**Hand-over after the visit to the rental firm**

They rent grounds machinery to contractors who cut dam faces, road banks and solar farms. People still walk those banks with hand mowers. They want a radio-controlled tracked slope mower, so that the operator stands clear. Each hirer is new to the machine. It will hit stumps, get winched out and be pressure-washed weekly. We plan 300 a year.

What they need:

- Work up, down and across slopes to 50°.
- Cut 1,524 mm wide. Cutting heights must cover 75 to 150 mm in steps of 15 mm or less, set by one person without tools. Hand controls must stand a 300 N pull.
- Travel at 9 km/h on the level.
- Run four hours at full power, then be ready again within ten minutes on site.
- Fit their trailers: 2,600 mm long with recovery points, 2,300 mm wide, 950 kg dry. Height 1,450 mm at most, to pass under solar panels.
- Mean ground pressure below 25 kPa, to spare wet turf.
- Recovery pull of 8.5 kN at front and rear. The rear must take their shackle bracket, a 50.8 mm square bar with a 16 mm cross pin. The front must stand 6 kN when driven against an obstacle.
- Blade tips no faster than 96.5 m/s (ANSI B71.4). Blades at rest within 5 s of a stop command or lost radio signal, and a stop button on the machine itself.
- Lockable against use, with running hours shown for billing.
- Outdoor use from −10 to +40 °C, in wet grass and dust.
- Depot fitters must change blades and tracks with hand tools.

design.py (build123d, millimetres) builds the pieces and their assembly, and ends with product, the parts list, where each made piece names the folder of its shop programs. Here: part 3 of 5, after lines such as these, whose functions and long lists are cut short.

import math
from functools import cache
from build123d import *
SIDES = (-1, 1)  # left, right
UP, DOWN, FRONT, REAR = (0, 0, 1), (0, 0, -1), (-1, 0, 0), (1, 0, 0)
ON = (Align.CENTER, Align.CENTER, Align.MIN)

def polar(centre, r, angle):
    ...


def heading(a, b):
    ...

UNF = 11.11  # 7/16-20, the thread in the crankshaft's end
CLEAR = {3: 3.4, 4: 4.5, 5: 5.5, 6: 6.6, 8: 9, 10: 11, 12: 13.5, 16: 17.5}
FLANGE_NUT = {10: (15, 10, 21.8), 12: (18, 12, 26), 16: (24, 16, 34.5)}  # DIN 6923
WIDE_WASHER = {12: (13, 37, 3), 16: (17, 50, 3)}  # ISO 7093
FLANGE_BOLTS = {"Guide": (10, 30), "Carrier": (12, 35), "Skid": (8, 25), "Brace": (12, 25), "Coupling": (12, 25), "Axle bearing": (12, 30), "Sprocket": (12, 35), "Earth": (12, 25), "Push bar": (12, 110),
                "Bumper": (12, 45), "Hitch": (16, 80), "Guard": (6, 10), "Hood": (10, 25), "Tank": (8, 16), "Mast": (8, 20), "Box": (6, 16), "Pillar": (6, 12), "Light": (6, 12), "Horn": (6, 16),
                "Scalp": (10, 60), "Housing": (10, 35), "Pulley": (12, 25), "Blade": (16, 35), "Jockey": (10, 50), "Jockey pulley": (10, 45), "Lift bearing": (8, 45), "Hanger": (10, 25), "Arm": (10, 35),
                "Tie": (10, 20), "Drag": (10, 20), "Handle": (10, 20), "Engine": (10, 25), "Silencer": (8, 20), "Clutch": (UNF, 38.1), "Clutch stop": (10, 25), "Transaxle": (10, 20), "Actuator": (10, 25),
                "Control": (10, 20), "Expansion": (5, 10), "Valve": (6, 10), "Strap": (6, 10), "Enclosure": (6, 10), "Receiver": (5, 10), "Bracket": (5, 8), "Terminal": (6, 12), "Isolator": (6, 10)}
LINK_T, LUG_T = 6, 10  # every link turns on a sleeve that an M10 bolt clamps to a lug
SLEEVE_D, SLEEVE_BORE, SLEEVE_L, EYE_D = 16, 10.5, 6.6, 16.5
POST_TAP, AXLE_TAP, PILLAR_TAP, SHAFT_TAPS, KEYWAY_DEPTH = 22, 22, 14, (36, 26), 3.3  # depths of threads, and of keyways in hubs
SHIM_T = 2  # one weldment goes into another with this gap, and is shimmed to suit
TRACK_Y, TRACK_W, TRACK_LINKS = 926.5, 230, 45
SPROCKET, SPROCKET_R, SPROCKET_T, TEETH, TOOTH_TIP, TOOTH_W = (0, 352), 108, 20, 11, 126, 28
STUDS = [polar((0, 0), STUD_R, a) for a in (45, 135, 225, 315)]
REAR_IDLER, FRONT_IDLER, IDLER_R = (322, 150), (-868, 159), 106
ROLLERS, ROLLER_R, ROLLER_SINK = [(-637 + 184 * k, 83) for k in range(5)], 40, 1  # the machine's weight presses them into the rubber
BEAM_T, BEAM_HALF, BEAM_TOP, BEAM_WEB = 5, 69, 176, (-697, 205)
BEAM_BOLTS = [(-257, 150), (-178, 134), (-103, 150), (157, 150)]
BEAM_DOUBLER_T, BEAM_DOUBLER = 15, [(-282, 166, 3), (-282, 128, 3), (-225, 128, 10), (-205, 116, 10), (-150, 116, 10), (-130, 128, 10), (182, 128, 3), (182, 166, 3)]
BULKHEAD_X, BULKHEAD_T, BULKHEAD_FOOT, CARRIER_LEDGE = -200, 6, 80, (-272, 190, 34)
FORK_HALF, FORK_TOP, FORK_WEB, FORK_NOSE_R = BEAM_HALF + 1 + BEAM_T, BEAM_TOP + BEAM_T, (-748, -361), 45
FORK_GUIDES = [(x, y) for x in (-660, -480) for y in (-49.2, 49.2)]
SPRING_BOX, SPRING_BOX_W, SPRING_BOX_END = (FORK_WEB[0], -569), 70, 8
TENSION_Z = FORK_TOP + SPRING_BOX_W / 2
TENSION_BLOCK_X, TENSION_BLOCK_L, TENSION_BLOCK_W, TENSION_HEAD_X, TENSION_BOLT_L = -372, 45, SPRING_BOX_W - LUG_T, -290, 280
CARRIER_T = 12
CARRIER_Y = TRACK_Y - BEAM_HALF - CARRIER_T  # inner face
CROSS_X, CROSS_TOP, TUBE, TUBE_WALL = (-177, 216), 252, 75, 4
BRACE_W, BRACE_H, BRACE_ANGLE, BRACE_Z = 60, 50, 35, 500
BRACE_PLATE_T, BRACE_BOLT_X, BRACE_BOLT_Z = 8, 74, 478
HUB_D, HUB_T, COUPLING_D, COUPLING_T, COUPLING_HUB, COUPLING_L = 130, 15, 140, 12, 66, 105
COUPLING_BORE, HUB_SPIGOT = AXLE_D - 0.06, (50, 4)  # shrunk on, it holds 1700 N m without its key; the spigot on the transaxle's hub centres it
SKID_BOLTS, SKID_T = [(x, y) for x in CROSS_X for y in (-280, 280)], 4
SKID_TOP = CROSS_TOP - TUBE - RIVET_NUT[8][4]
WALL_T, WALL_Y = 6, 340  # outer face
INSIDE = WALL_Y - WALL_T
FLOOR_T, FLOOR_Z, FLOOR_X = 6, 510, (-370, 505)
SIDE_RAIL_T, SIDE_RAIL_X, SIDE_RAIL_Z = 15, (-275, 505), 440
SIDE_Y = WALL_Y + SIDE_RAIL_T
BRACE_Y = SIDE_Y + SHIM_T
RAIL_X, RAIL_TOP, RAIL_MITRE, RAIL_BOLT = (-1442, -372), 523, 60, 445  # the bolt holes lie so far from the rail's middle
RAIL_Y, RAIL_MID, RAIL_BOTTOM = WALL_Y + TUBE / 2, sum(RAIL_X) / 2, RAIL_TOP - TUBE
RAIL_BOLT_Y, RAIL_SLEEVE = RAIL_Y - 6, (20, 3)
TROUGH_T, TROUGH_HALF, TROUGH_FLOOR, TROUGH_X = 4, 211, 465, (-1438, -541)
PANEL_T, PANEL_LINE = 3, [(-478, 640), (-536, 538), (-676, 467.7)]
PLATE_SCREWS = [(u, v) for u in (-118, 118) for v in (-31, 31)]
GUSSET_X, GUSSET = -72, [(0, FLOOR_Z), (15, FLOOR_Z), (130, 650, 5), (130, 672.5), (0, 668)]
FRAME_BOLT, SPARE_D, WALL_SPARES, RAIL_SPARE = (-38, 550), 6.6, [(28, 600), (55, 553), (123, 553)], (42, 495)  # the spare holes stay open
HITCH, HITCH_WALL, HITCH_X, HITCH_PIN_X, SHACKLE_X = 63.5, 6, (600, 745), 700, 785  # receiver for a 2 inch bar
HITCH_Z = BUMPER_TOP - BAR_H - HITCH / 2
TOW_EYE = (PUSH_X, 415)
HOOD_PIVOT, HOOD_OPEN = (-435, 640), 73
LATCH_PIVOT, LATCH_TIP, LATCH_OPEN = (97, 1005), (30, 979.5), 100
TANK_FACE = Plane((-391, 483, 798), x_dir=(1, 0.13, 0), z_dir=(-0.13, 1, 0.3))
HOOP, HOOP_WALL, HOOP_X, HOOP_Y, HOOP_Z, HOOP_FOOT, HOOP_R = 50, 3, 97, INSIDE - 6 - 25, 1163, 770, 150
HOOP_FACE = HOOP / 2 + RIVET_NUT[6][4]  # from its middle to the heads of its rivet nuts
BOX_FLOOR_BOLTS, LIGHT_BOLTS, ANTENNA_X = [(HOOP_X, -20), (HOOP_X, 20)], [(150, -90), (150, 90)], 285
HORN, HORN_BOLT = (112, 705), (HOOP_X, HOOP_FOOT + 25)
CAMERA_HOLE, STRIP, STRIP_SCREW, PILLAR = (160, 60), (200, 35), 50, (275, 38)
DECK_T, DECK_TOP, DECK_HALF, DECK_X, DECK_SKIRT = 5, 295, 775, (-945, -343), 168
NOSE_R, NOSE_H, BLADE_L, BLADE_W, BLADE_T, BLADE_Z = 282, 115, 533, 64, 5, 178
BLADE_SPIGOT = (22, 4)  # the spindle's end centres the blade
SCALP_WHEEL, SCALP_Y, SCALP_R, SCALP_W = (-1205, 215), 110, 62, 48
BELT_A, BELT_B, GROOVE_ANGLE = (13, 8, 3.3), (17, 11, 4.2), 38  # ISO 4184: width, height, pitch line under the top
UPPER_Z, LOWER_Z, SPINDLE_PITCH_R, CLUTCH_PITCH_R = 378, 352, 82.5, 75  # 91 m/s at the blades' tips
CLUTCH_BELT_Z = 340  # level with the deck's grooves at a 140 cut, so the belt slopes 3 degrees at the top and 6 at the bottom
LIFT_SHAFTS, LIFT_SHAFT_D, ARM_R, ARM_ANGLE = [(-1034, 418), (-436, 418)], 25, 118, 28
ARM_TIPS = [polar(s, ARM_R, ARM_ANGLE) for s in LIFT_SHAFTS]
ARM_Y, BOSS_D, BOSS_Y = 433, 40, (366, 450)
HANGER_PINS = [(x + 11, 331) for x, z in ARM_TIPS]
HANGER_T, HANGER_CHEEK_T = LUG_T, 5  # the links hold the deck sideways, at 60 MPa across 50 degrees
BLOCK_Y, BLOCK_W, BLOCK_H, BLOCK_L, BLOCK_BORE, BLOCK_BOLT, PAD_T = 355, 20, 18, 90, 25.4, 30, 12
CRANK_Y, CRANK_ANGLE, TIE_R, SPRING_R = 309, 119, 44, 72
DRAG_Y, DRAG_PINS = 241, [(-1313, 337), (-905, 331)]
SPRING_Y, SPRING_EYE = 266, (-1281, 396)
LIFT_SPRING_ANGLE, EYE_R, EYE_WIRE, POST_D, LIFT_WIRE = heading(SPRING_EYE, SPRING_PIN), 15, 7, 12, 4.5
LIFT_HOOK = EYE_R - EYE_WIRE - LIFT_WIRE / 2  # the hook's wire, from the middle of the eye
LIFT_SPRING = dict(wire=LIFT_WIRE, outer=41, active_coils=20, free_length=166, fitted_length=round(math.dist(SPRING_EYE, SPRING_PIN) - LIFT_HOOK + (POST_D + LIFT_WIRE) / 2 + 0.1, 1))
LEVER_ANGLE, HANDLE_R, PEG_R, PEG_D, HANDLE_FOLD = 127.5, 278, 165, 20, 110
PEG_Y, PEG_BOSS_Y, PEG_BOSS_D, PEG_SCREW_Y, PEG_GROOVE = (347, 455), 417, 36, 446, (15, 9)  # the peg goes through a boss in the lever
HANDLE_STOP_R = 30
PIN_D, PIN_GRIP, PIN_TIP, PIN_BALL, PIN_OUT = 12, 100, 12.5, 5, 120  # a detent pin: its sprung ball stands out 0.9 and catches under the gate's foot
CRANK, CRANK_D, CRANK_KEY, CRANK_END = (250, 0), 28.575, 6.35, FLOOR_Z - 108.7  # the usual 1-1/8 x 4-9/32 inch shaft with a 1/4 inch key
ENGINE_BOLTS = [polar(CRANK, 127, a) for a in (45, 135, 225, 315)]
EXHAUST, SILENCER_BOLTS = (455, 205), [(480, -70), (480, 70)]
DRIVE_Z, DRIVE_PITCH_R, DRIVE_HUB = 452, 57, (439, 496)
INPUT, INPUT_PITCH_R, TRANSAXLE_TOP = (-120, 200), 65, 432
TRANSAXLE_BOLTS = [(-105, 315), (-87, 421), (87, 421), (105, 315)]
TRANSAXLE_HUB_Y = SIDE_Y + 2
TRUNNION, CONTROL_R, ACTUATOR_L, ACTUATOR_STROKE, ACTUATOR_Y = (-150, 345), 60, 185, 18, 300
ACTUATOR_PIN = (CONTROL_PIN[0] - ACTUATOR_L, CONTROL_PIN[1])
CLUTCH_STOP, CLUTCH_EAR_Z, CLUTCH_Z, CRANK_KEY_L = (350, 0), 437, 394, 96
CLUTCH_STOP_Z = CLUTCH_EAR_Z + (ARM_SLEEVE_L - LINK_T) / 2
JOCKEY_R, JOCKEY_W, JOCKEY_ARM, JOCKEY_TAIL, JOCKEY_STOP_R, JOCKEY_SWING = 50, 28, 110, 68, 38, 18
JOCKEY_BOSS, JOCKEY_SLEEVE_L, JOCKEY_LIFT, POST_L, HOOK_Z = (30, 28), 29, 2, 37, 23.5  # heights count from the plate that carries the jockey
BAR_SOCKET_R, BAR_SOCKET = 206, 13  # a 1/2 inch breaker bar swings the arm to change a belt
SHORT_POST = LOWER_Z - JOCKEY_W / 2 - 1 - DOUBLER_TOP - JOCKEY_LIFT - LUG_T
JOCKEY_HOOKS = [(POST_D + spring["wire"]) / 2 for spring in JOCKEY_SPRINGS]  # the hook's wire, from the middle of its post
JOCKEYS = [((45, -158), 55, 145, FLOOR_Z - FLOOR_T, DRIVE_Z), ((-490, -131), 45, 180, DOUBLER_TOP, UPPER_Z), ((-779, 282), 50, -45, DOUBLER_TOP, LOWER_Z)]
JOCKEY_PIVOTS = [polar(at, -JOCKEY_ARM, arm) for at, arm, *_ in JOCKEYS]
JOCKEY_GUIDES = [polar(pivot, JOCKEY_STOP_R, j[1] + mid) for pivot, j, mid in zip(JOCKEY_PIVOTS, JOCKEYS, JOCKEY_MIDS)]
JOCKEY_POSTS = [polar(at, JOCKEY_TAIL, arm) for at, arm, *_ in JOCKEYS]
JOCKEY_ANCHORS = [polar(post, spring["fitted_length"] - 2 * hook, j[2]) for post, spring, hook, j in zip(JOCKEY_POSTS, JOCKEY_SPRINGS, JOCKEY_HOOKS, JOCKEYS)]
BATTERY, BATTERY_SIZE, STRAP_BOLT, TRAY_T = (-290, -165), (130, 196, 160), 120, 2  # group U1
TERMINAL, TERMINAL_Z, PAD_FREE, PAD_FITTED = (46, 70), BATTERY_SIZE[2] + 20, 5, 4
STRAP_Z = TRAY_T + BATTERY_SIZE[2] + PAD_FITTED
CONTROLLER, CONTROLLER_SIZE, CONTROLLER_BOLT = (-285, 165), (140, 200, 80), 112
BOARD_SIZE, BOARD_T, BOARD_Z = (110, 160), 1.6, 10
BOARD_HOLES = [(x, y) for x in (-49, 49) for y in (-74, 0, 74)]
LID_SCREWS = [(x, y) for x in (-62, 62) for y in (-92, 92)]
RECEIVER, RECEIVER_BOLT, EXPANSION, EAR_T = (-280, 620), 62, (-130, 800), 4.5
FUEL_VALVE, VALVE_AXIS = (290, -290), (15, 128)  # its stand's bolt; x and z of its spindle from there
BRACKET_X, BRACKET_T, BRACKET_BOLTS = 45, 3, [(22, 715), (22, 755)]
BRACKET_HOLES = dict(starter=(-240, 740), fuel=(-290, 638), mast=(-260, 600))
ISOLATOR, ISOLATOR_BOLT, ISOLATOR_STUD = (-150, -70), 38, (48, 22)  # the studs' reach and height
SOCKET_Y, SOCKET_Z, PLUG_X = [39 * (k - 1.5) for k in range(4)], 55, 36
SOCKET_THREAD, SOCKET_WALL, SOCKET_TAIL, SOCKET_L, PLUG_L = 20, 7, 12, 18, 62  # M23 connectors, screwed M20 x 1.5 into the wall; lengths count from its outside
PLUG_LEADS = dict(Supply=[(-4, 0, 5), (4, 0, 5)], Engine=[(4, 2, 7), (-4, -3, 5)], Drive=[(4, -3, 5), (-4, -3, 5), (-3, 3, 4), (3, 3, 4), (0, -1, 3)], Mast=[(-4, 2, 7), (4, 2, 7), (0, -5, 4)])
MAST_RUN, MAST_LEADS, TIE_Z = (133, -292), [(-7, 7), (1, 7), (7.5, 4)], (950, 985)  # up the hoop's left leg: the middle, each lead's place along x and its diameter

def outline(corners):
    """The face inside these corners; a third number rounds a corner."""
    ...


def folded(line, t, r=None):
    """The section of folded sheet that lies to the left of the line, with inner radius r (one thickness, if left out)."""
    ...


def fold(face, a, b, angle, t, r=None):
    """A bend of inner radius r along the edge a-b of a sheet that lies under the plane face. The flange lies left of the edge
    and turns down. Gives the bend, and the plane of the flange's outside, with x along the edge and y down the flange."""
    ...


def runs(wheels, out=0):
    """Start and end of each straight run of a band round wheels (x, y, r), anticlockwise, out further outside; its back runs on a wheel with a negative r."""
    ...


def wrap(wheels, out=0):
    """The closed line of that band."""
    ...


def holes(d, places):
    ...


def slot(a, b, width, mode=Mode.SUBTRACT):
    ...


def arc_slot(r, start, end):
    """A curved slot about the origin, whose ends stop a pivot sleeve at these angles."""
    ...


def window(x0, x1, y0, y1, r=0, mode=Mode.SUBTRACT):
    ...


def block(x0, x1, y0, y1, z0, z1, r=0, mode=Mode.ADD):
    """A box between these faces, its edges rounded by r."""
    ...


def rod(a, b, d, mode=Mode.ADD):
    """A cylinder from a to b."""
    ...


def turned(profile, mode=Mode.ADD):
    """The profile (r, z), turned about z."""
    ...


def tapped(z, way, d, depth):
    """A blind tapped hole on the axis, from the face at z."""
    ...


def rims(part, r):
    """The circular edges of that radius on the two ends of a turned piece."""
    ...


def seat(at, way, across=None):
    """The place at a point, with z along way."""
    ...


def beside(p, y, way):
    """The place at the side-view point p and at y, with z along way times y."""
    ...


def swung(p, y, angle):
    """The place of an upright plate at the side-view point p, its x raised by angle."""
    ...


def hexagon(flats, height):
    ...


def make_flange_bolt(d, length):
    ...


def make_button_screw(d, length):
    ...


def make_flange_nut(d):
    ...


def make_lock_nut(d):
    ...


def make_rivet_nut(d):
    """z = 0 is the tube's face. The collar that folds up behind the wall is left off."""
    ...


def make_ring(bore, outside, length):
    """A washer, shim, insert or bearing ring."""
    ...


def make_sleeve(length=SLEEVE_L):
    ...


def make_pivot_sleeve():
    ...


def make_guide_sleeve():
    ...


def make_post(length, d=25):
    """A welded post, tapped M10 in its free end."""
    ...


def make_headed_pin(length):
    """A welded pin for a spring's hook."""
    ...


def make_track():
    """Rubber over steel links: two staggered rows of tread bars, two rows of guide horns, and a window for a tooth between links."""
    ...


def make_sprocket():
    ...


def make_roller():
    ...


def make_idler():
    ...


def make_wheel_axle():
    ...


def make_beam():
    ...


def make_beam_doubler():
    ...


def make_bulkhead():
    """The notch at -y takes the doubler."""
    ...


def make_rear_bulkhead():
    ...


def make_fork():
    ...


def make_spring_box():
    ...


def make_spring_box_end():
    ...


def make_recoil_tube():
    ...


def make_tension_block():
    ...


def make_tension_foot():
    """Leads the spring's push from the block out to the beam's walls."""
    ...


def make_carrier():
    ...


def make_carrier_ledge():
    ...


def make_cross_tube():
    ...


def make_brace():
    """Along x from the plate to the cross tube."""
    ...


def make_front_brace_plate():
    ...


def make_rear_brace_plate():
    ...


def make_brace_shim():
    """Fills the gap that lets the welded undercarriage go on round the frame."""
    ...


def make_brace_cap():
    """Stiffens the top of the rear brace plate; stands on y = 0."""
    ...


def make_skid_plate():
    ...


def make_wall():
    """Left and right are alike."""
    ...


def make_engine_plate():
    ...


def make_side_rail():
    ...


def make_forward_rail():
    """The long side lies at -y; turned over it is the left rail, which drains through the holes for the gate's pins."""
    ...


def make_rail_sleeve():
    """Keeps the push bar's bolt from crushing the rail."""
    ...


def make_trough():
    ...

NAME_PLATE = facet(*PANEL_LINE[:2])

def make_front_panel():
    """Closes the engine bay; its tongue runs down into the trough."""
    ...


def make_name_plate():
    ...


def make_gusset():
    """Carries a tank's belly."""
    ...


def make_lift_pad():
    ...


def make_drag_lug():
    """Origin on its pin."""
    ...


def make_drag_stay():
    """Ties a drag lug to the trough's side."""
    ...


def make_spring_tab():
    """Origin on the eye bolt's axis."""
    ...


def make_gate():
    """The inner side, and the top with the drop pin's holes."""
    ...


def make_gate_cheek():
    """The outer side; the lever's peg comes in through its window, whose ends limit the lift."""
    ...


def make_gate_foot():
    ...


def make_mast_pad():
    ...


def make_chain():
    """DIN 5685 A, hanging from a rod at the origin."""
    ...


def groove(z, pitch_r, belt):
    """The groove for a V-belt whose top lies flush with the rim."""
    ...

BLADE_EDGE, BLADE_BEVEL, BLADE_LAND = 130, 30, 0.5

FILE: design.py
def make_blade():
    """It turns clockwise, seen from above: bevels in front, sails behind."""
    half, y = BLADE_L / 2, BLADE_W / 2
    under = Plane((0, 0, 0), x_dir=(1, 0, 0), z_dir=DOWN)
    with BuildPart() as blade:
        with BuildSketch():
            Circle(half)
            Rectangle(2 * BLADE_L, BLADE_W, mode=Mode.INTERSECT)
            holes(BLADE_SPIGOT[0] + 0.2, [(0, 0)])
        extrude(amount=BLADE_T)
        for end in SIDES:
            bend, sail = fold(under, (end * (half - 12), -end * y), (end * (half - 122), -end * y), 30, BLADE_T, 10)
            add(bend)
            with BuildSketch(sail):
                add(outline([(0, 0), (110, 0), (100, 22, 5), (0, 22, 5)]))
            extrude(amount=-BLADE_T)
            with BuildSketch(Plane.YZ.offset(end * half)):
                add(outline([(-end * y, BLADE_LAND), (-end * y, BLADE_T), (end * ((BLADE_T - BLADE_LAND) / math.tan(math.radians(BLADE_BEVEL)) - y), BLADE_T)]))
            extrude(amount=-end * BLADE_EDGE, mode=Mode.SUBTRACT)
    return blade.part


def make_belt(wheels, belt, drop=0):
    """Its first wheel lies lower than the others by drop."""
    width, height, pitch = belt
    root = width / 2 - height * math.tan(math.radians(GROOVE_ANGLE / 2))
    section = outline([(pitch, -width / 2), (pitch, width / 2), (pitch - height, root), (pitch - height, -root)])
    with BuildPart() as loop:
        for k, (start, end) in enumerate(runs(wheels)):
            way, (x, y, r) = (end - start).normalized(), wheels[(k + 1) % len(wheels)]
            start, end = start - Vector(UP) * drop * (k == 0), end - Vector(UP) * drop * (k == len(wheels) - 1)
            after = runs(wheels)[(k + 1) % len(wheels)]
            turn = math.copysign(1, r) * (heading(tuple(after[0]), tuple(after[1])) - heading((0, 0), tuple(way))) % 360
            faces = [Plane(at, x_dir=way.cross(Vector(UP)), z_dir=way) * section for at in (start, end)]
            add(Solid.extrude(faces[0], end - start))
            add(Solid.revolve(faces[1], turn, Axis((x, y, 0), (0, 0, r))))
    return loop.part


def make_jockey_arm():
    """The ends of its curved slot stop it, with the belt off."""
    with BuildPart() as arm:
        with BuildSketch():
            add(Face(wrap([(JOCKEY_STOP_R, 0, 32), (BAR_SOCKET_R, 0, 18)])))
            add(Face(wrap([(0, 0, 25), (JOCKEY_STOP_R, 0, 32)])))
            holes(JOCKEY_BOSS[0] + 0.4, [(0, 0)])
            holes(POST_D + 0.4, [(JOCKEY_ARM + JOCKEY_TAIL, 0)])
            arc_slot(JOCKEY_STOP_R, -JOCKEY_SWING, JOCKEY_SWING)
            with Locations((BAR_SOCKET_R, 0)):
                RectangleRounded(BAR_SOCKET, BAR_SOCKET, 1, mode=Mode.SUBTRACT)
        extrude(amount=LUG_T)
    return arm.part


def make_jockey_boss():
    """Runs greased on its sleeve, and takes the belt's tilt."""
    d, length = JOCKEY_BOSS
    with BuildPart() as boss:
        Cylinder(d / 2, length, align=ON)
        Hole(SLEEVE_D / 2 + 0.1)
        chamfer(rims(boss, d / 2), 1)
    return boss.part


def make_jockey_sleeve():
    return make_sleeve(JOCKEY_SLEEVE_L)


def make_short_post():
    return make_post(SHORT_POST)


def make_wall_post():
    """Carries an actuator's eye or a hood lug."""
    return make_post(INSIDE - ACTUATOR_Y - SLEEVE_L / 2)


def make_tall_post():
    return make_post(SHORT_POST + UPPER_Z - LOWER_Z)


def make_clutch_stop():
    return make_post(FLOOR_Z - FLOOR_T - CLUTCH_STOP_Z)


def make_spring_post():
    return make_headed_pin(POST_L)


def make_jockey_pulley():
    r, w = JOCKEY_R, JOCKEY_W / 2
    with BuildPart() as wheel:
        turned([(15.1, -6), (17, -6), (17, -w), (20, -w), (22, -3), (r - 4, -3), (r - 3, -w), (r + 6, -w), (r, 3 - w), (r, w - 3), (r + 6, w), (r - 3, w), (r - 4, 3), (22, 3), (20, w), (17, w), (17, 6), (15.1, 6)])
    return wheel.part


def make_jockey_hub():
    w = JOCKEY_W / 2 + 1
    with BuildPart() as hub:
        turned([(5.25, -w), (12, -w), (12, -9), (16.8, -9), (16.8, -6.1), (15, -6.1), (15, 6.1), (16.8, 6.1), (16.8, 9), (12, 9), (12, w), (5.25, w)])
    return hub.part


# ================================================================ Deck lift


def make_lift_shaft():
    with BuildPart() as shaft:
        Cylinder(LIFT_SHAFT_D / 2, 2 * BOSS_Y[1] - 10)
    return shaft.part


def make_lift_boss():
    with BuildPart() as boss:
        Cylinder(BOSS_D / 2, BOSS_Y[1] - BOSS_Y[0], align=ON)
        Hole(LIFT_SHAFT_D / 2 + 0.15)
        chamfer(rims(boss, BOSS_D / 2), 1)
    return boss.part


def make_lift_bearing():
    """One half of a split plain bearing."""
    with BuildPart() as half:
        with BuildSketch(Plane.XZ):
            window(-BLOCK_L / 2, BLOCK_L / 2, 0, BLOCK_H, 0, Mode.ADD)
            holes(BLOCK_BORE, [(0, 0)])
        extrude(amount=BLOCK_W / 2, both=True)
        with Locations(*[(side * BLOCK_BOLT, 0) for side in SIDES]):
            Hole(CLEAR[8] / 2)
    return half.part


def arm_outline():
    add(Face(wrap([(0, 0, 34), (*polar((0, 0), ARM_R, ARM_ANGLE), 18)])))


def make_lift_arm():
    with BuildPart() as arm:
        with BuildSketch(Plane.XZ):
            arm_outline()
            holes(BOSS_D + 0.4, [(0, 0)])
            holes(EYE_D, [polar((0, 0), ARM_R, ARM_ANGLE)])
        extrude(amount=LUG_T / 2, both=True)
    return arm.part


def make_lift_lever():
    """The right front arm and the hand lever are one bell crank."""
    top = polar((0, 0), HANDLE_R, LEVER_ANGLE)
    with BuildPart() as lever:
        with BuildSketch(Plane.XZ):
            arm_outline()
            add(Face(wrap([(0, 0, 34), (*polar((0, 0), PEG_R + 30, LEVER_ANGLE - 8), 32), (*top, 26)])))
            add(Face(wrap([(*top, 26), (*polar(top, 42, 130), 14)])))
            holes(BOSS_D + 0.4, [(0, 0)])
            holes(EYE_D, [polar((0, 0), ARM_R, ARM_ANGLE)])
            holes(PEG_BOSS_D + 0.4, [polar((0, 0), PEG_R, LEVER_ANGLE)])
            holes(10, [top, polar(top, HANDLE_STOP_R, LEVER_ANGLE - 180)])
        extrude(amount=LUG_T / 2, both=True)
    return lever.part


def make_lever_peg():
    """A set screw bears in its groove."""
    (core, wide), at = PEG_GROOVE, PEG_SCREW_Y - PEG_Y[0]
    with BuildPart() as peg:
        Cylinder(PEG_D / 2, PEG_Y[1] - PEG_Y[0], align=ON)
        chamfer(rims(peg, PEG_D / 2), 1)
        turned([(core / 2, at - wide / 2), (PEG_D, at - wide / 2), (PEG_D, at + wide / 2), (core / 2, at + wide / 2)], Mode.SUBTRACT)
    return peg.part


def make_peg_boss():
    at = PEG_SCREW_Y - PEG_BOSS_Y
    with BuildPart() as boss:
        Cylinder(PEG_BOSS_D / 2, PEG_Y[1] - PEG_BOSS_Y, align=ON)
        Hole(PEG_D / 2 + 0.05)
        chamfer(rims(boss, PEG_BOSS_D / 2) + rims(boss, PEG_D / 2 + 0.05)[-1:], 1)
        rod((0, 0, at), (-PEG_BOSS_D, 0, at), 8, Mode.SUBTRACT)
    return boss.part


def make_lift_crank():
    with BuildPart() as crank:
        with BuildSketch(Plane.XZ):
            add(Face(wrap([(0, 0, 24), (SPRING_R, 0, 15)])))
            holes(LIFT_SHAFT_D + 0.4, [(0, 0)])
            holes(10, [(TIE_R, 0)])
        extrude(amount=LUG_T / 2, both=True)
    return crank.part


def make_spring_pin():
    return make_headed_pin(50)


def make_tie_bar():
    length = math.dist(*LIFT_SHAFTS)
    with BuildPart() as bar:
        with BuildSketch(Plane.XZ):
            slot((0, 0), (length, 0), 30, Mode.ADD)
            holes(EYE_D, [(0, 0), (length, 0)])
        extrude(amount=LINK_T / 2, both=True)
    return bar.part


def make_hanger_link():
    """Its upper pivot is clamped in the slot, which levels the deck."""
    length = math.dist(HANGER_PINS[0], ARM_TIPS[0])
    with BuildPart() as link:
        with BuildSketch(Plane.XZ):
            slot((0, 0), (length, 0), 34, Mode.ADD)
            holes(EYE_D, [(0, 0)])
            slot((length - 65, 0), (length, 0), 10.5)
        extrude(amount=HANGER_T / 2, both=True)
    return link.part


DRAG_ROD_D, DRAG_EYE = 20, 48  # the rod starts so far from each pin

def make_drag_rod():
    with BuildPart() as bar:
        Cylinder(DRAG_ROD_D / 2, round(math.dist(*DRAG_PINS)) - 2 * DRAG_EYE, align=ON)
    return bar.part


def make_drag_eye():
    with BuildPart() as eye:
        with BuildSketch(Plane.XZ):
            add(outline([(-17, -17, 16), (DRAG_EYE + 22, -17, 3), (DRAG_EYE + 22, 17, 3), (-17, 17, 16)]))
            window(DRAG_EYE - 0.2, DRAG_EYE + 30, -DRAG_ROD_D / 2 - 0.1, DRAG_ROD_D / 2 + 0.1)
            holes(EYE_D, [(0, 0)])
        extrude(amount=LINK_T / 2, both=True)
    return eye.part


def make_eye_bolt():
    """The eye is at the origin, the M8 shank along -z."""
    with BuildPart() as bolt:
        with Locations(Rot(0, 90, 0)):
            Torus(EYE_R - EYE_WIRE / 2, EYE_WIRE / 2)
        rod((0, 0, -12), (0, 0, -75), 8)
    return bolt.part


HANDLE_TUBE, HANDLE_D, HANDLE_WALL = (76, 400), 25, 2.5


def make_handle_tang():
    """The ends of its curved slot stop the handle, folded and upright."""
    with BuildPart() as tang:
        with BuildSketch(Plane.XZ):
            add(Face(wrap([(*polar((0, 0), 12, -105), 37), (HANDLE_TUBE[0] + 4, 0, 22)])))
            with Locations((0, 0)):
                Circle(24)
            add(Face(Wire([Edge.make_circle(HANDLE_STOP_R, start_angle=LEVER_ANGLE - 180 - HANDLE_FOLD, end_angle=LEVER_ANGLE - 180)]).offset_2d(17)))
            window(HANDLE_TUBE[0], 120, -HANDLE_D / 2 - 0.1, HANDLE_D / 2 + 0.1)
            holes(EYE_D, [(0, 0)])
            arc_slot(HANDLE_STOP_R, LEVER_ANGLE - 180 - HANDLE_FOLD, LEVER_ANGLE - 180)
        extrude(amount=LINK_T / 2, both=True)
    return tang.part


def make_handle():
    return make_ring(HANDLE_D - 2 * HANDLE_WALL, HANDLE_D, HANDLE_TUBE[1] - HANDLE_TUBE[0])


def make_grip():
    with BuildPart() as grip:
        bore = HANDLE_D / 2 - 0.35  # stretched over the tube
        turned([(bore, -120), (16, -120, 1), (16, 6, 4), (0, 6), (0, 0), (bore, 0)])
    return grip.part


def make_drop_pin():
    r, length, ball = PIN_D / 2, PIN_GRIP + PIN_TIP, -PIN_GRIP - PIN_BALL / 2
    with BuildPart() as pin:
        turned([(0, -length), (r - 2.5, -length), (r, 6 - length), (r, 0), (9, 0), (9, 4), (5, 6), (5, 18), (0, 18)])
        rod((0, r - 1.5, ball), (0, r, ball), PIN_BALL + 0.4, Mode.SUBTRACT)
        with Locations((0, r - PIN_BALL / 2, ball)):
            Sphere(PIN_BALL / 2)  # drawn pressed in
        with Locations(Pos(0, 0, 30) * Rot(0, 90, 0)):
            Torus(16, 2.5)
    return pin.part


# ================================================================ Engine, transaxles and electrics


@cache
def make_engine():
    """Vertical-shaft V-twin; the origin is the crankshaft's axis on the mounting face."""
    with BuildPart() as engine:
        turned([(0, -5), (45, -5), (45, 0), (142, 0), (142, 22), (128, 30), (128, 215), (0, 215)])
        with PolarLocations(0, 2, -45, 180):
            block(100, 270, -52, 52, 75, 190)
            for k in range(7):
                block(150 + 16 * k, 155 + 16 * k, -72, 72, 58, 205)  # fins
            block(262, 318, -68, 68, 60, 205, 8)
            block(310, 350, -52, 52, 75, 190, 14)  # rocker cover
        with BuildSketch(Plane.XY.offset(205)):
            add(outline([(-165, -165, 150), (90, -165, 40), (190, -245, 25), (285, -150, 40), (285, 150, 40), (190, 245, 25), (90, 165, 40), (-165, 165, 150)]))
        extrude(amount=135)  # blower housing
        fillet(engine.edges().group_by(Axis.Z)[-1], 22)
        turned([(0, 330), (135, 330), (120, 365), (0, 365)])
        block(150, 215, -110, 110, 330, 368)  # the air cleaner's bracket
        block(120, 320, -48, 48, 130, 250, 10)  # manifold and carburettor with its throttle servo
        rod((-70, -160, 70), (-70, -160, 210), 76)  # starter
        rod((-15, -180, 110), (-15, -180, 185), 42)
        block(-70, -10, -180, -100, 130, 180)
        for x, y in ENGINE_BOLTS:
            rod((x - CRANK[0], y, 0), (x - CRANK[0], y, 25), 10, Mode.SUBTRACT)
        for side in SIDES:
            rod((EXHAUST[0] - CRANK[0], side * EXHAUST[1], 55), (EXHAUST[0] - CRANK[0], side * EXHAUST[1], 80), 35.4, Mode.SUBTRACT)
        turned([(0, -20), (15, -20), (15, 20), (21, 20), (21, 30.2), (15, 30.2), (15, 50), (0, 50)], Mode.SUBTRACT)
    return engine.part


def make_crankshaft():
    end, shoulder, key_end = (z - FLOOR_Z for z in (CRANK_END, DRIVE_HUB[1], CLUTCH_Z + CRANK_KEY_L))
    with BuildPart() as shaft:
        turned([(0, end), (CRANK_D / 2, end), (CRANK_D / 2, shoulder), (20, shoulder), (20, -5.5), (14.95, -5.5), (14.95, 20.1), (20.5, 20.1), (20.5, 30.1), (14.95, 30.1), (14.95, 48), (0, 48)])
        block(CRANK_D / 2 - 3.5, 20, -CRANK_KEY / 2, CRANK_KEY / 2, end, key_end, mode=Mode.SUBTRACT)
        tapped(end, 1, UNF, 35)
    return shaft.part


def make_crank_key():
    with BuildPart() as key:
        block(0, CRANK_KEY, -CRANK_KEY / 2, CRANK_KEY / 2, 0, CRANK_KEY_L)
    return key.part


def make_fan_guard():
    with BuildPart() as guard:
        turned([(0, 365), (112, 365), (106, 432, 8), (0, 436)])
    return guard.part


AIR_CLEANER, INTAKE = (185, 440), (172, -112)  # x and z of the canister's axis; x and y of its inlet
AIR_HOSE_D, INTAKE_D, INTAKE_CLAMP_Z, CANISTER_RIM = 54, 60, 536, (78, 95, 112)  # the rim of the canister's cover: radius, from, to
AIR_HOSE = [(AIR_CLEANER[0] + dx, y, AIR_CLEANER[1] + dz) for dx, y, dz in ((0, -160, 0), (0, -222, 0), (125, -205, -12), (140, -70, -90), (128, -25, -190))]


def make_air_cleaner():
    (x, z), (rim, start, end) = AIR_CLEANER, CANISTER_RIM
    with BuildPart() as cleaner:
        with Locations(seat((x, 0, z), (0, 1, 0))):
            turned([(0, -168), (72, -165, 10), (72, -40), (75, -40), (75, -20), (72, -20), (72, 50), (75, 50), (75, 62), (72, 62), (72, start), (rim, start), (rim, end), (72, end), (68, 160, 14), (0, 164)])
        block(x - 60, x + 60, -130, 130, 300, 368, mode=Mode.SUBTRACT)
        with Locations(INTAKE):
            turned([(0, z), (INTAKE_D / 2, z), (INTAKE_D / 2, 556), (76, 556), (76, 580), (52, 592), (34, 607), (0, 609)])  # inlet with its rain hat
        with BuildLine():
            FilletPolyline(*AIR_HOSE, radius=38)
        with BuildSketch(Plane(AIR_HOSE[0], z_dir=(0, -1, 0))):
            Circle(AIR_HOSE_D / 2)
        sweep()  # hose to the carburettor
        add(make_engine(), mode=Mode.SUBTRACT)
    return cleaner.part


def make_hose_clamp(d):
    """A worm-drive clamp, its screw on +x."""
    with BuildPart() as clamp:
        Cylinder(d / 2 + 1, 12, align=ON)
        block(d / 2, d / 2 + 9, -9, 9, 0, 12, 2)
        rod((d / 2 + 5, 0, 6), (d / 2 + 5, -16, 6), 7)
        Hole(d / 2)
    return clamp.part


def make_canister_latch():
    """It spans the rim of the canister's cover; z lies along the canister."""
    rim, start, end = CANISTER_RIM
    with BuildPart() as latch:
        with BuildSketch(Plane.XZ):
            add(outline([(72, start - 18), (rim + 5, start - 12, 4), (rim + 9, end + 2, 4), (rim - 4, end + 5), (rim - 4, end), (rim, end), (rim, start), (72, start)]))
        extrude(amount=8, both=True)
    return latch.part


OIL_TANK = (-50, 185)


def make_oil_tank():
    with BuildPart() as tank:
        with Locations(OIL_TANK):
            turned([(0, 300), (62, 300), (62, 440), (66, 440), (66, 448), (58, 450), (56, 470), (60, 470), (60, 478), (50, 500, 8), (0, 500)])
        add(make_engine(), mode=Mode.SUBTRACT)
    return tank.part


def make_oil_cap():
    with BuildPart() as cap:
        with Locations(OIL_TANK):
            turned([(0, 500), (46, 500), (46, 518, 3), (30, 520), (28, 535, 3), (0, 535)])
    return cap.part


def make_silencer():
    """The origin lies under the engine plate, between its two bolts."""
    x, pipe = EXHAUST[0] - SILENCER_BOLTS[0][0], FLOOR_T + 79
    with BuildPart() as silencer:
        with Locations(seat((0, 0, -104), (0, 1, 0))):
            turned([(0, -250), (68, -250, 10), (68, 250, 10), (0, 250)])
            turned([(0, -248), (66, -248, 8), (66, 248, 8), (0, 248)], Mode.SUBTRACT)
        for side in SIDES:
            rod((x, side * EXHAUST[1], -50), (x, side * EXHAUST[1], pipe), 35)
            rod((x, side * EXHAUST[1], -60), (x, side * EXHAUST[1], pipe), 32, Mode.SUBTRACT)
        for _, y in SILENCER_BOLTS:
            block(-12, 12, y - 12, y + 12, -38, 0)
            rod((0, y, 0), (0, y, -18), 8, Mode.SUBTRACT)
        rod((20, 245, -110), (20, 300, -110), 38)  # tail pipe
        rod((20, 240, -110), (20, 300, -110), 35, Mode.SUBTRACT)
    return silencer.part


def make_clutch_rotor():
    """Rotor, armature and dished pulley, drawn engaged; heights as on the machine."""
    rim, low, high = CLUTCH_PITCH_R + BELT_B[2], CLUTCH_BELT_Z - 11, CLUTCH_BELT_Z + 11
    with BuildPart() as rotor:
        turned([(14.3, CLUTCH_Z), (32, CLUTCH_Z), (36, 366), (58, low), (rim, low), (rim, high), (54, high), (44, 370), (44, 397), (76, 397), (76, 413), (22, 413), (22, 433), (25, 433), (25, DRIVE_HUB[0]), (14.3, DRIVE_HUB[0])])
        groove(CLUTCH_BELT_Z, CLUTCH_PITCH_R, BELT_B)
        block(0, CRANK_D / 2 + KEYWAY_DEPTH, -CRANK_KEY / 2, CRANK_KEY / 2, CLUTCH_Z, DRIVE_HUB[0], mode=Mode.SUBTRACT)
    return rotor.part


def make_clutch_coil():
    """Its ear floats on the stop's sleeve, so that the coil's bearing isn't strained."""
    ear = CLUTCH_STOP[0] - CRANK[0]
    with BuildPart() as coil:
        turned([(22.05, 413.2), (74, 413.2), (74, CLUTCH_EAR_Z), (26, CLUTCH_EAR_Z), (26, 432.8), (22.05, 432.8)])
        with BuildSketch(Plane.XY.offset(CLUTCH_EAR_Z)):
            add(Face(wrap([(0, 0, 80), (ear, 0, 16)])))
            holes(100, [(0, 0)])
            holes(EYE_D, [(ear, 0)])
        extrude(amount=-LINK_T)
    return coil.part


def make_right_transaxle():
    """Pump, motor, reduction gears and parking brake in one case; the origin is on the machine's centre line under the axle."""
    x, y = INPUT
    with BuildPart() as case:
        with Locations(beside(SPROCKET, 0, 1)):
            turned([(0, 170), (70, 170, 10), (80, 215), (86, 215), (86, 228), (80, 228), (80, 318), (42, 318), (42, 340), (0, 340)])
        block(-195, -20, 118, 272, 275, TRANSAXLE_TOP, 14)
        block(-122, 122, 314, INSIDE, 298, 434)
        block(-100, -20, 260, 320, 290, 425)
        for k in range(5):
            block(-185 + 30 * k, -180 + 30 * k, 112, 278, 268, 330)  # cooling ribs
        rod((-30, 160, 320), (95, 160, 320), 76)  # oil filter
        rod((30, 140, 400), (30, 200, 400), 52)  # brake and its solenoid
        rod((TRUNNION[0], 265, TRUNNION[1]), (TRUNNION[0], ACTUATOR_Y - SLEEVE_L / 2 - LUG_T - 0.2, TRUNNION[1]), 36)
        for p in TRANSAXLE_BOLTS:
            rod((p[0], INSIDE, p[1]), (p[0], INSIDE - 19, p[1]), 10, Mode.SUBTRACT)
        for place, r in ((beside(SPROCKET, WALL_Y, 1), 17.5), (Pos(x, y, TRANSAXLE_TOP), 8.5), (beside(TRUNNION, ACTUATOR_Y - SLEEVE_L / 2 - LUG_T, 1), 8)):
            with Locations(place):
                turned([(0, 1), (r + 0.05, 1), (r + 0.05, -19.9), (r + 4.2, -19.9), (r + 4.2, -26.1), (r + 0.05, -26.1), (r + 0.05, -41), (0, -41)], Mode.SUBTRACT)
    return case.part


def make_left_transaxle():
    return mirror(make_right_transaxle(), Plane.XZ)


def journal(r, out):
    """The end of a shaft inside the transaxle, with the collar that keeps it there."""
    turned([(0, out), (r, out), (r, -20), (r + 4, -20), (r + 4, -26), (r, -26), (r, -40), (0, -40)])


def make_transaxle_hub():
    face, r, top = TRANSAXLE_HUB_Y - WALL_Y, HUB_SPIGOT[0] / 2, TRANSAXLE_HUB_Y - WALL_Y + HUB_SPIGOT[1]
    with BuildPart() as hub:
        journal(17.5, face)
        turned([(0, face - 14), (COUPLING_D / 2, face - 14), (COUPLING_D / 2, face), (r, face), (r, top - 0.5), (r - 0.5, top), (0, top)])
        with Locations(*STUDS):
            Hole(6)
    return hub.part


def make_transaxle_input():
    z, rim = DRIVE_Z - TRANSAXLE_TOP, INPUT_PITCH_R + BELT_A[2]
    with BuildPart() as shaft:
        journal(8.5, 56)
        turned([(0, z - 10), (rim, z - 10), (rim, z + 10), (20, z + 10), (20, 54), (0, 54)])
        groove(z, INPUT_PITCH_R, BELT_A)
        with PolarLocations(48, 8), Locations(Pos(0, 0, 45) * Rot(30, 0, 0)):
            Box(62, 28, 2)  # fan
    return shaft.part


def make_control_arm():
    """The arm points along x."""
    with BuildPart() as arm:
        journal(8, LUG_T)
        with BuildSketch():
            add(Face(wrap([(0, 0, 20), (CONTROL_R, 0, 13)])))
            holes(10, [(CONTROL_R, 0)])
        extrude(amount=LUG_T)
    return arm.part


def make_actuator():
    with BuildPart() as case:
        with BuildSketch(Plane.XZ):
            slot((0, 0), (20, 0), 28, Mode.ADD)
            holes(SLEEVE_D + 0.2, [(0, 0)])
        extrude(amount=LINK_T / 2, both=True)
        block(22, 48, -19, 19, -56, 19, 5)
        rod((40, 0, 0), (128, 0, 0), 32)
        rod((40, 0, -37), (110, 0, -37), 34)
        rod((70 - ACTUATOR_STROKE, 0, 0), (76 + ACTUATOR_STROKE, 0, 0), 20.2, Mode.SUBTRACT)
        rod((70, 0, 0), (130, 0, 0), 14.1, Mode.SUBTRACT)
    return case.part


def make_actuator_rod():
    with BuildPart() as ram:
        rod((70, 0, 0), (76, 0, 0), 20)
        rod((70, 0, 0), (ACTUATOR_L - 24, 0, 0), 14)
        with BuildSketch(Plane.XZ):
            add(Face(wrap([(ACTUATOR_L, 0, 14), (ACTUATOR_L - 26, 0, 6)])))
            holes(SLEEVE_D + 0.2, [(ACTUATOR_L, 0)])
        extrude(amount=LINK_T / 2, both=True)
    return ram.part


def make_expansion_tank():
    """It hangs on one bolt; z points away from the wall, x up."""
    with BuildPart() as tank:
        block(-50, 14, -16, 16, 0, EAR_T)
        block(-145, -30, -32, 32, 0, 60, 10)
        rod((-35, 0, 38), (-18, 0, 38), 30)
        rod((-160, 0, 30), (-140, 0, 30), 12)
        rod((0, 0, 0), (0, 0, EAR_T), CLEAR[5], Mode.SUBTRACT)
    return tank.part


def make_fuel_valve():
    """Three-way valve on its stand; the origin is the stand's bolt hole."""
    x, z = VALVE_AXIS
    with BuildPart() as valve:
        block(-14, 30, -14, 14, 0, 3)
        block(27, 30, -14, 14, 0, z + 12)
        rod((x, -16, z), (x, 14, z), 28)
        rod((-16, 0, z), (x, 0, z), 9)
        rod((x, 0, z - 28), (x, 0, z + 28), 9)
        rod((0, 0, 0), (0, 0, 3), CLEAR[6], Mode.SUBTRACT)
        rod((x, -16, z), (x, 0, z), 8.1, Mode.SUBTRACT)
        rod((x, -8.1, z), (x, 4.1, z), 14.1, Mode.SUBTRACT)
    return valve.part


def make_fuel_valve_lever():
    x, z = VALVE_AXIS
    with BuildPart() as lever:
        rod((x, -8, z), (x, 4, z), 14)
        rod((x, -17, z), (x, -8, z), 8)
        rod((x, -24, z), (x, -16.1, z), 22)
        block(x - 5, x + 5, -28, -18, z - 18, z + 32, 2)
    return lever.part


def make_battery():
    (x, y, z), (u, v) = BATTERY_SIZE, TERMINAL
    with BuildPart() as battery:
        block(-x / 2, x / 2, -y / 2, y / 2, 0, z, 4)
        for side in SIDES:
            block(u - 8, u + 8, side * v - 8, side * v + 8, z - 1, TERMINAL_Z)
        rod((u, -v, TERMINAL_Z), (u, -v, TERMINAL_Z - 12), 6, Mode.SUBTRACT)
    return battery.part


FUSE_STUDS = [(14, y, 14) for y in (32, 60)]  # starter, controller


def make_fuse_block():
    """Its copper bar is bolted to the plus terminal at the origin."""
    with BuildPart() as holder:
        block(-10, 10, -10, 20, 0, 3)
        block(-14, 14, 16, 76, 0, 28, 2)
        rod((0, 0, 0), (0, 0, 3), CLEAR[6], Mode.SUBTRACT)
    return holder.part


def make_battery_pad():
    with BuildPart() as pad:
        Box(40, 180, PAD_FREE, align=ON)
    return pad.part


def make_battery_tray():
    x = BATTERY_SIZE[0] / 2 + 0.3
    with BuildPart() as tray:
        with BuildSketch(Plane.XZ):
            add(folded([(x, 30), (x, TRAY_T), (-x, TRAY_T), (-x, 30)], TRAY_T))
        extrude(amount=90, both=True)
    return tray.part


def make_battery_strap():
    y = BATTERY_SIZE[1] / 2 + 0.3
    with BuildPart() as strap:
        with BuildSketch(Plane.YZ):
            add(folded([(-STRAP_BOLT - 14, 0), (-y, 0), (-y, STRAP_Z), (y, STRAP_Z), (y, 0), (STRAP_BOLT + 14, 0)], 2))
        extrude(amount=20, both=True)
        for side in SIDES:
            rod((0, side * STRAP_BOLT, 0), (0, side * STRAP_BOLT, 2), CLEAR[6], Mode.SUBTRACT)
    return strap.part


def make_enclosure():
    x, y, z = CONTROLLER_SIZE
    with BuildPart() as box:
        with BuildSketch():
            RectangleRounded(x, y, 8)
        extrude(amount=z)
        with BuildSketch(Plane.XY.offset(3)):
            RectangleRounded(x - 6, y - 6, 5)
            holes(15, LID_SCREWS)
        extrude(amount=z, mode=Mode.SUBTRACT)
        with BuildSketch():
            RectangleRounded(40, 2 * CONTROLLER_BOLT + 22, 5)
            holes(CLEAR[6], [(0, side * CONTROLLER_BOLT) for side in SIDES])
        extrude(amount=3)
        for p in BOARD_HOLES:
            rod((*p, 0), (*p, BOARD_Z), 7)
            rod((*p, 2), (*p, BOARD_Z), 3, Mode.SUBTRACT)
        for p in LID_SCREWS:
            rod((*p, z - 14), (*p, z), 4, Mode.SUBTRACT)
        for at in SOCKET_Y:
            rod((x / 2 - SOCKET_WALL, at, SOCKET_Z), (x / 2 - 1, at, SOCKET_Z), 32)
            rod((x / 2 - SOCKET_WALL, at, SOCKET_Z), (x / 2, at, SOCKET_Z), SOCKET_THREAD, Mode.SUBTRACT)
    return box.part


def make_socket():
    """Its inside stays undrawn, but for the key that clocks the plug."""
    with BuildPart() as socket:
        add(hexagon(26, 4))
        turned([(0, -SOCKET_TAIL), (SOCKET_THREAD / 2 - 0.6, -SOCKET_TAIL), (SOCKET_THREAD / 2, 0.6 - SOCKET_TAIL), (SOCKET_THREAD / 2, 4), (11.5, 4), (11.5, SOCKET_L), (9.3, SOCKET_L), (8.5, SOCKET_L - 0.8), (8.5, 8), (0, 8)])
        block(7, 9, -1, 1, 8, SOCKET_L - 2)
    return socket.part


def make_plug():
    """With its coupling nut and cable gland; the origin is the socket's."""
    with BuildPart() as plug:
        turned([(0, 8.5), (7.9, 8.5), (8.4, 9), (8.4, SOCKET_L), (11.5, SOCKET_L), (11.5, 10), (13, 10), (13, 32, 1), (11, 32), (11, PLUG_L - 12), (12, PLUG_L - 12), (12, PLUG_L, 2), (0, PLUG_L)])
        block(6.8, 9, -1.2, 1.2, 8, SOCKET_L, mode=Mode.SUBTRACT)
    return plug.part


def make_isolator():
    reach, z = ISOLATOR_STUD
    with BuildPart() as body:
        with BuildSketch():
            add(Face(wrap([(-ISOLATOR_BOLT, 0, 11), (0, -8, 22), (ISOLATOR_BOLT, 0, 11), (0, 8, 22)])))
            holes(CLEAR[6], [(side * ISOLATOR_BOLT, 0) for side in SIDES])
        extrude(amount=4)
        turned([(0, 4), (27, 4), (27, 42, 5), (14, 42), (14, 52), (0, 52)])
        rod((0, -reach, z), (0, reach, z), 10)
        turned([(0, 35.9), (9.1, 35.9), (9.1, 42.1), (6.1, 42.1), (6.1, 52), (0, 52)], Mode.SUBTRACT)
    return body.part


def make_isolator_key():
    with BuildPart() as key:
        turned([(0, 36), (9, 36), (9, 42), (6, 42), (6, 60), (0, 60)])
        block(-7, 7, -28, 28, 56, 78, 4)
    return key.part


def make_cable_bracket():
    """Carries the starter lead, the fuel hose and the mast's leads from the left wall."""
    edge, low, high = 2 * BRACKET_T - INSIDE, 700, 775
    with BuildPart() as bracket:
        with BuildSketch(Plane.YZ.offset(BRACKET_X)):
            add(outline([(edge, low), (edge + 8, low, 3), (-314, 618, 20), (-286, 574, 20), (-234, 574, 20), (-214, low, 20), (-214, high, 20), (edge, high)]))
            holes(32, BRACKET_HOLES.values())
        extrude(amount=-BRACKET_T)
        bend, foot = fold(Plane.YZ.offset(BRACKET_X), (edge, low), (edge, high), 90, BRACKET_T)
        add(bend)
        with BuildSketch(foot):
            add(outline([(0, 0), (high - low, 0), (high - low, 30, 5), (0, 30, 5)]))
            holes(CLEAR[5], [(z - low, BRACKET_X - 2 * BRACKET_T - x) for x, z in BRACKET_BOLTS])
        extrude(amount=-BRACKET_T)
    return bracket.part


def make_cable_tie():
    """Round the hoop's left leg and the leads behind it."""
    r = 2 * HOOP_WALL
    corners = [(HOOP_X + u * (HOOP / 2 - r), v * (HOOP / 2 - r) - HOOP_Y, r) for u, v in ((1, 1), (-1, 1), (-1, -1), (1, -1))]
    around = [*corners, (MAST_RUN[0] + MAST_LEADS[-1][0], MAST_RUN[1], 4.5)]
    with BuildPart() as tie:
        with BuildSketch():
            add(Face(wrap(around, 1.3)))
            add(Face(wrap(around)), mode=Mode.SUBTRACT)
        extrude(amount=2.4, both=True)
    return tie.part


def make_enclosure_lid():
    with BuildPart() as lid:
        with BuildSketch():
            RectangleRounded(*CONTROLLER_SIZE[:2], 8)
            holes(CLEAR[4], LID_SCREWS)
        extrude(amount=4)
    return lid.part


def make_board():
    with BuildPart() as board:
        with BuildSketch():
            Rectangle(*BOARD_SIZE)
            holes(3.2, BOARD_HOLES)
        extrude(amount=BOARD_T)
    return board.part


def make_grommet(t):
    """For a 32 hole in a sheet that lies under z = 0."""
    with BuildPart() as grommet:
        turned([(13, 3, 1), (20, 3, 1.5), (20, 0), (16, 0), (16, -t), (19, -t), (17, -t - 3), (13, -t - 3, 1)])
    return grommet.part


def make_terminal_strip():
    with BuildPart() as strip:
        block(-11, 11, -56, 56, 0, 4)
        block(-11, 11, -44, 44, 0, 16)
        for side in SIDES:
            rod((0, side * STRIP_SCREW, 0), (0, side * STRIP_SCREW, 4), CLEAR[4], Mode.SUBTRACT)
    return strip.part


def make_receiver():
    with BuildPart() as radio:
        block(-50, 50, -38, 38, 0, 36, 5)
        block(-RECEIVER_BOLT - 10, RECEIVER_BOLT + 10, -12, 12, 0, EAR_T)
        for side in SIDES:
            rod((side * RECEIVER_BOLT, 0, 0), (side * RECEIVER_BOLT, 0, EAR_T), CLEAR[5], Mode.SUBTRACT)
    return radio.part


# ================================================================ Assembly


def way_of(angle):
    """The direction that is raised by angle in the side view."""
    return math.cos(math.radians(angle)), 0, math.sin(math.radians(angle))


def along(p, y, angle):
    """The place at the side-view point p and at y, with z raised by angle and its y toward that side."""
    return seat((p[0], y, p[1]), way_of(angle), way_of(angle - math.copysign(90, y)))


def level(p, z, way=1):
    """The place at the plan point p and at z, upright or upside down."""
    return seat((p[0], p[1], z), (0, 0, way))


def jockey_way(jockey):
    return 1 if jockey[4] > jockey[3] else -1


def over(p, jockey, height):
    """The place at p, so far from the plate that carries this jockey."""
    return level(p, jockey[3] + jockey_way(jockey) * height, jockey_way(jockey))


def plate_under(jockey):
    return FLOOR_T if jockey is JOCKEYS[0] else 2 * DECK_T


def jockey_spring_ends(k):
    z, pull = JOCKEYS[k][3] + jockey_way(JOCKEYS[k]) * HOOK_Z, JOCKEYS[k][2]
    return (*polar(JOCKEY_POSTS[k], -JOCKEY_HOOKS[k], pull), z), (*polar(JOCKEY_ANCHORS[k], JOCKEY_HOOKS[k], pull), z)


def jockey_spring_place(k):
    a, b = map(Vector, jockey_spring_ends(k))
    return seat(a, b - a, Vector(UP).cross(b - a))


def bar_caps(line, z):
    return [Pos(0, 0, z) * seat(tip, Vector(tip) - Vector(corner), UP) for tip, corner in ((line[0], line[1]), (line[3], line[2]))]


def brace_place(x, side):
    c, s = polar((0, 0), 1, BRACE_ANGLE)
    return seat((x, side * (BRACE_Y + BRACE_PLATE_T), BRACE_Z), (0, side * s, c), (0, side * c, -s))


def tank_panel_place(side):
    face = TANK_FACE.offset(1)
    o, n, u = face.origin, face.z_dir, face.x_dir
    return seat((o.X, side * o.Y, o.Z), (side * n.X, n.Y, side * n.Z), (u.X, side * u.Y, u.Z))


IDLERS = [REAR_IDLER, FRONT_IDLER]
WHEELS = [(p, side * TRACK_Y, FORK_HALF if p == FRONT_IDLER else BEAM_HALF) for side in SIDES for p in ROLLERS + IDLERS]
ROLLER_ENDS, IDLER_ENDS = [[(p, side * TRACK_Y, u) for side in SIDES for p in wheels for u in SIDES] for wheels in (ROLLERS, IDLERS)]
GUIDES = [(x, side * TRACK_Y + y) for side in SIDES for x, y in FORK_GUIDES]
JOCKEY_PINS = [(p, j) for j, *pins in zip(JOCKEYS, JOCKEY_PIVOTS, JOCKEY_GUIDES) for p in pins]
TIE_PINS = [polar(p, TIE_R, CRANK_ANGLE) for p in LIFT_SHAFTS]
DRAG_ANGLE, TAB = heading(*DRAG_PINS), polar(SPRING_EYE, -40, LIFT_SPRING_ANGLE)
LIFT_SPRING_ENDS = [polar(SPRING_EYE, LIFT_HOOK + end, LIFT_SPRING_ANGLE) for end in (0, LIFT_SPRING["fitted_length"])]
ARM_FACE, DRAG_FACE, SCALP_FACE = (y + LUG_T / 2 for y in (ARM_Y, DRAG_Y, SCALP_Y))
CRANK_FACE, MAST_FOOT_Y = CRANK_Y - LUG_T / 2, INSIDE - PAD_T - SHIM_T  # the inner face of the one, the outer face of the other
DRAG_SEATS = [(DRAG_PINS[0], DRAG_FACE, 1), (DRAG_PINS[1], DRAG_FACE + SLEEVE_L, -1)]  # each lug's face, and whether it looks outward
MID, SCALP_L = SLEEVE_L / 2, SCALP_W + 1.4
BOX_FLOOR_Z, PUSH_BOLT_X, CONTROL_Y = HOOP_Z - HOOP_FACE, RAIL_MID - RAIL_BOLT, ACTUATOR_Y - MID - LUG_T
SHACKLES = [TOW_EYE, (SHACKLE_X, HITCH_Z)]
HOOP_NUTS = [*[level(p, HOOP_Z - HOOP / 2, -1) for p in BOX_FLOOR_BOLTS], *[beside(LATCH_PIVOT, s * (HOOP_Y + HOOP / 2), s) for s in SIDES], beside(HORN_BOLT, HOOP / 2 - HOOP_Y, 1)]
PLUS, MINUS = [(BATTERY[0] + TERMINAL[0], BATTERY[1] + s * TERMINAL[1], FLOOR_Z + TRAY_T + TERMINAL_Z) for s in SIDES]
SOCKETS = {name: seat((CONTROLLER[0] + CONTROLLER_SIZE[0] / 2, CONTROLLER[1] + y, FLOOR_Z + SOCKET_Z), REAR, UP) for name, y in zip(PLUG_LEADS, SOCKET_Y)}

if __name__ == "__main__":
    bolt = {name: make_flange_bolt(*size) for name, size in FLANGE_BOLTS.items()}
    nut, washer = {d: make_flange_nut(d) for d in FLANGE_NUT}, {d: make_ring(*size) for d, size in WIDE_WASHER.items()}
    track, sprocket, roller, idler, wheel_axle, chain = make_track(), make_sprocket(), make_roller(), make_idler(), make_wheel_axle(), make_chain()
    sleeve, wall, beam, fork, blade = make_pivot_sleeve(), make_wall(), make_beam(), make_fork(), make_blade()
    flip = {-1: Rot(180, 0, 0), 1: Rot(0, 0, 0)}
    half_turn = {-1: Rot(0, 0, 180), 1: Rot(0, 0, 0)}

    assembly = Compound(children=[
        Pos(0, 0, FLOOR_Z) * make_engine_plate(),  # Engine plate-1
        *[Pos(0, s * (WALL_Y - WALL_T / 2)) * wall for s in SIDES],  # Wall
        *[Pos(0, s * (WALL_Y + SIDE_RAIL_T / 2)) * make_side_rail() for s in SIDES],  # Side rail
        *[Pos(RAIL_MID, s * RAIL_Y, RAIL_TOP - TUBE / 2) * flip[s] * make_forward_rail() for s in SIDES],  # Forward rail
        *[Pos(PUSH_BOLT_X, s * RAIL_BOLT_Y, RAIL_BOTTOM + TUBE_WALL) * make_rail_sleeve() for s in SIDES],  # Rail sleeve
        make_trough(),  # Trough-1
        make_front_panel(),  # Front panel-1
        NAME_PLATE.location * make_name_plate(),  # Name plate-1
        *[NAME_PLATE.location * Pos(u, v, 2) * make_button_screw(5, 12) for u, v in PLATE_SCREWS],  # Name plate screw
        *[NAME_PLATE.location * level(p, -PANEL_T, -1) * make_lock_nut(5) for p in PLATE_SCREWS],  # Name plate nut
        *[Pos(GUSSET_X, s * WALL_Y) * half_turn[s] * make_gusset() for s in SIDES],  # Gusset
        *[Pos(x, s * BLOCK_Y, RAIL_BOTTOM) * make_lift_pad() for s in SIDES for x, z in LIFT_SHAFTS],  # Lift pad
        *[swung(DRAG_PINS[0], s * DRAG_Y, 0) * make_drag_lug() for s in SIDES],  # Drag lug
        *[Pos(DRAG_PINS[0][0] + 4, s * (TROUGH_HALF + TROUGH_T), TROUGH_FLOOR + 6) * half_turn[s] * make_drag_stay() for s in SIDES],  # Drag stay
        *[along(TAB, s * SPRING_Y, LIFT_SPRING_ANGLE) * make_spring_tab() for s in SIDES],  # Spring tab
        Pos() * make_gate(),  # Gate-1
        Pos() * make_gate_cheek(),  # Gate cheek-1
        Pos(0, 0, RAIL_TOP) * make_gate_foot(),  # Gate foot-1

        level(CLUTCH_STOP, FLOOR_Z - FLOOR_T, -1) * make_clutch_stop(),  # Clutch stop-1
        *[beside(p, s * INSIDE, -s) * make_wall_post() for s in SIDES for p in (ACTUATOR_PIN, HOOD_PIVOT)],  # Wall post
        *[Pos(0, s * (INSIDE - PAD_T / 2)) * make_mast_pad() for s in SIDES],  # Mast pad
        *[beside(FRAME_BOLT, s * WALL_Y, s) * washer[12] for s in SIDES],  # Earth washer
        *[beside(FRAME_BOLT, s * (WALL_Y + 3), s) * bolt["Earth"] for s in SIDES],  # Earth bolt
        *[beside(FRAME_BOLT, s * INSIDE, -s) * nut[12] for s in SIDES],  # Earth nut

        *[Pos(x, 0, CROSS_TOP - TUBE / 2) * make_cross_tube() for x in CROSS_X],  # Cross tube
        *[Pos(0, s * (CARRIER_Y + CARRIER_T / 2)) * make_carrier() for s in SIDES],  # Carrier
        *[Pos(0, s * (CARRIER_Y + CARRIER_T + CARRIER_LEDGE[2] / 2), BEAM_TOP) * make_carrier_ledge() for s in SIDES],  # Carrier ledge
        *[brace_place(x, s) * make_brace() for s in SIDES for x in CROSS_X],  # Brace
        *[Pos(CROSS_X[0], s * (BRACE_Y + BRACE_PLATE_T / 2)) * make_front_brace_plate() for s in SIDES],  # Front brace plate
        *[Pos(CROSS_X[1], s * (BRACE_Y + BRACE_PLATE_T / 2)) * make_rear_brace_plate() for s in SIDES],  # Rear brace plate
        *[Pos(x, s * (SIDE_Y + SHIM_T / 2), BRACE_BOLT_Z) * make_brace_shim() for s in SIDES for x in CROSS_X],  # Brace shim
        *[Pos(CROSS_X[1] + 10, s * (BRACE_Y + BRACE_PLATE_T), 583) * flip[s] * make_brace_cap() for s in SIDES],  # Brace cap
        *[beside((x + u * BRACE_BOLT_X, BRACE_BOLT_Z), s * (BRACE_Y + BRACE_PLATE_T), s) * washer[12] for s in SIDES for x in CROSS_X for u in SIDES],  # Brace washer
        *[beside((x + u * BRACE_BOLT_X, BRACE_BOLT_Z), s * (BRACE_Y + BRACE_PLATE_T + 3), s) * bolt["Brace"] for s in SIDES for x in CROSS_X for u in SIDES],  # Brace bolt
        make_skid_plate(),  # Skid plate-1
        *[level(p, CROSS_TOP - TUBE, -1) * make_rivet_nut(8) for p in SKID_BOLTS],  # Skid nut
        *[level(p, SKID_TOP - SKID_T, -1) * bolt["Skid"] for p in SKID_BOLTS],  # Skid bolt

        *[Pos(0, s * TRACK_Y) * beam for s in SIDES],  # Beam
        *[Pos(0, s * (CARRIER_Y + CARRIER_T + BEAM_T + BEAM_DOUBLER_T / 2)) * make_beam_doubler() for s in SIDES],  # Beam doubler
        *[Pos(BULKHEAD_X, s * TRACK_Y) * half_turn[s] * make_bulkhead() for s in SIDES],  # Bulkhead
        *[Pos(BEAM_WEB[1], s * TRACK_Y) * make_rear_bulkhead() for s in SIDES],  # Rear bulkhead
        *[beside(p, s * CARRIER_Y, -s) * bolt["Carrier"] for s in SIDES for p in BEAM_BOLTS],  # Carrier bolt
        *[Pos(0, s * TRACK_Y, BEAM_TOP) * make_tension_foot() for s in SIDES],  # Tension foot
        *[Pos(TENSION_BLOCK_X, s * TRACK_Y, TENSION_Z) * make_tension_block() for s in SIDES],  # Tension block
        *[Pos(0, s * TRACK_Y) * fork for s in SIDES],  # Fork
        *[Pos(SPRING_BOX[0], s * TRACK_Y, TENSION_Z) * make_spring_box() for s in SIDES],  # Spring box
        *[Pos(SPRING_BOX[0], s * TRACK_Y, TENSION_Z) * make_spring_box_end() for s in SIDES],  # Spring box end
        *[seat((SPRING_BOX[0], s * TRACK_Y, TENSION_Z), REAR) * make_recoil_tube() for s in SIDES],  # Recoil tube
        *[level(p, BEAM_TOP) * make_guide_sleeve() for p in GUIDES],  # Guide sleeve
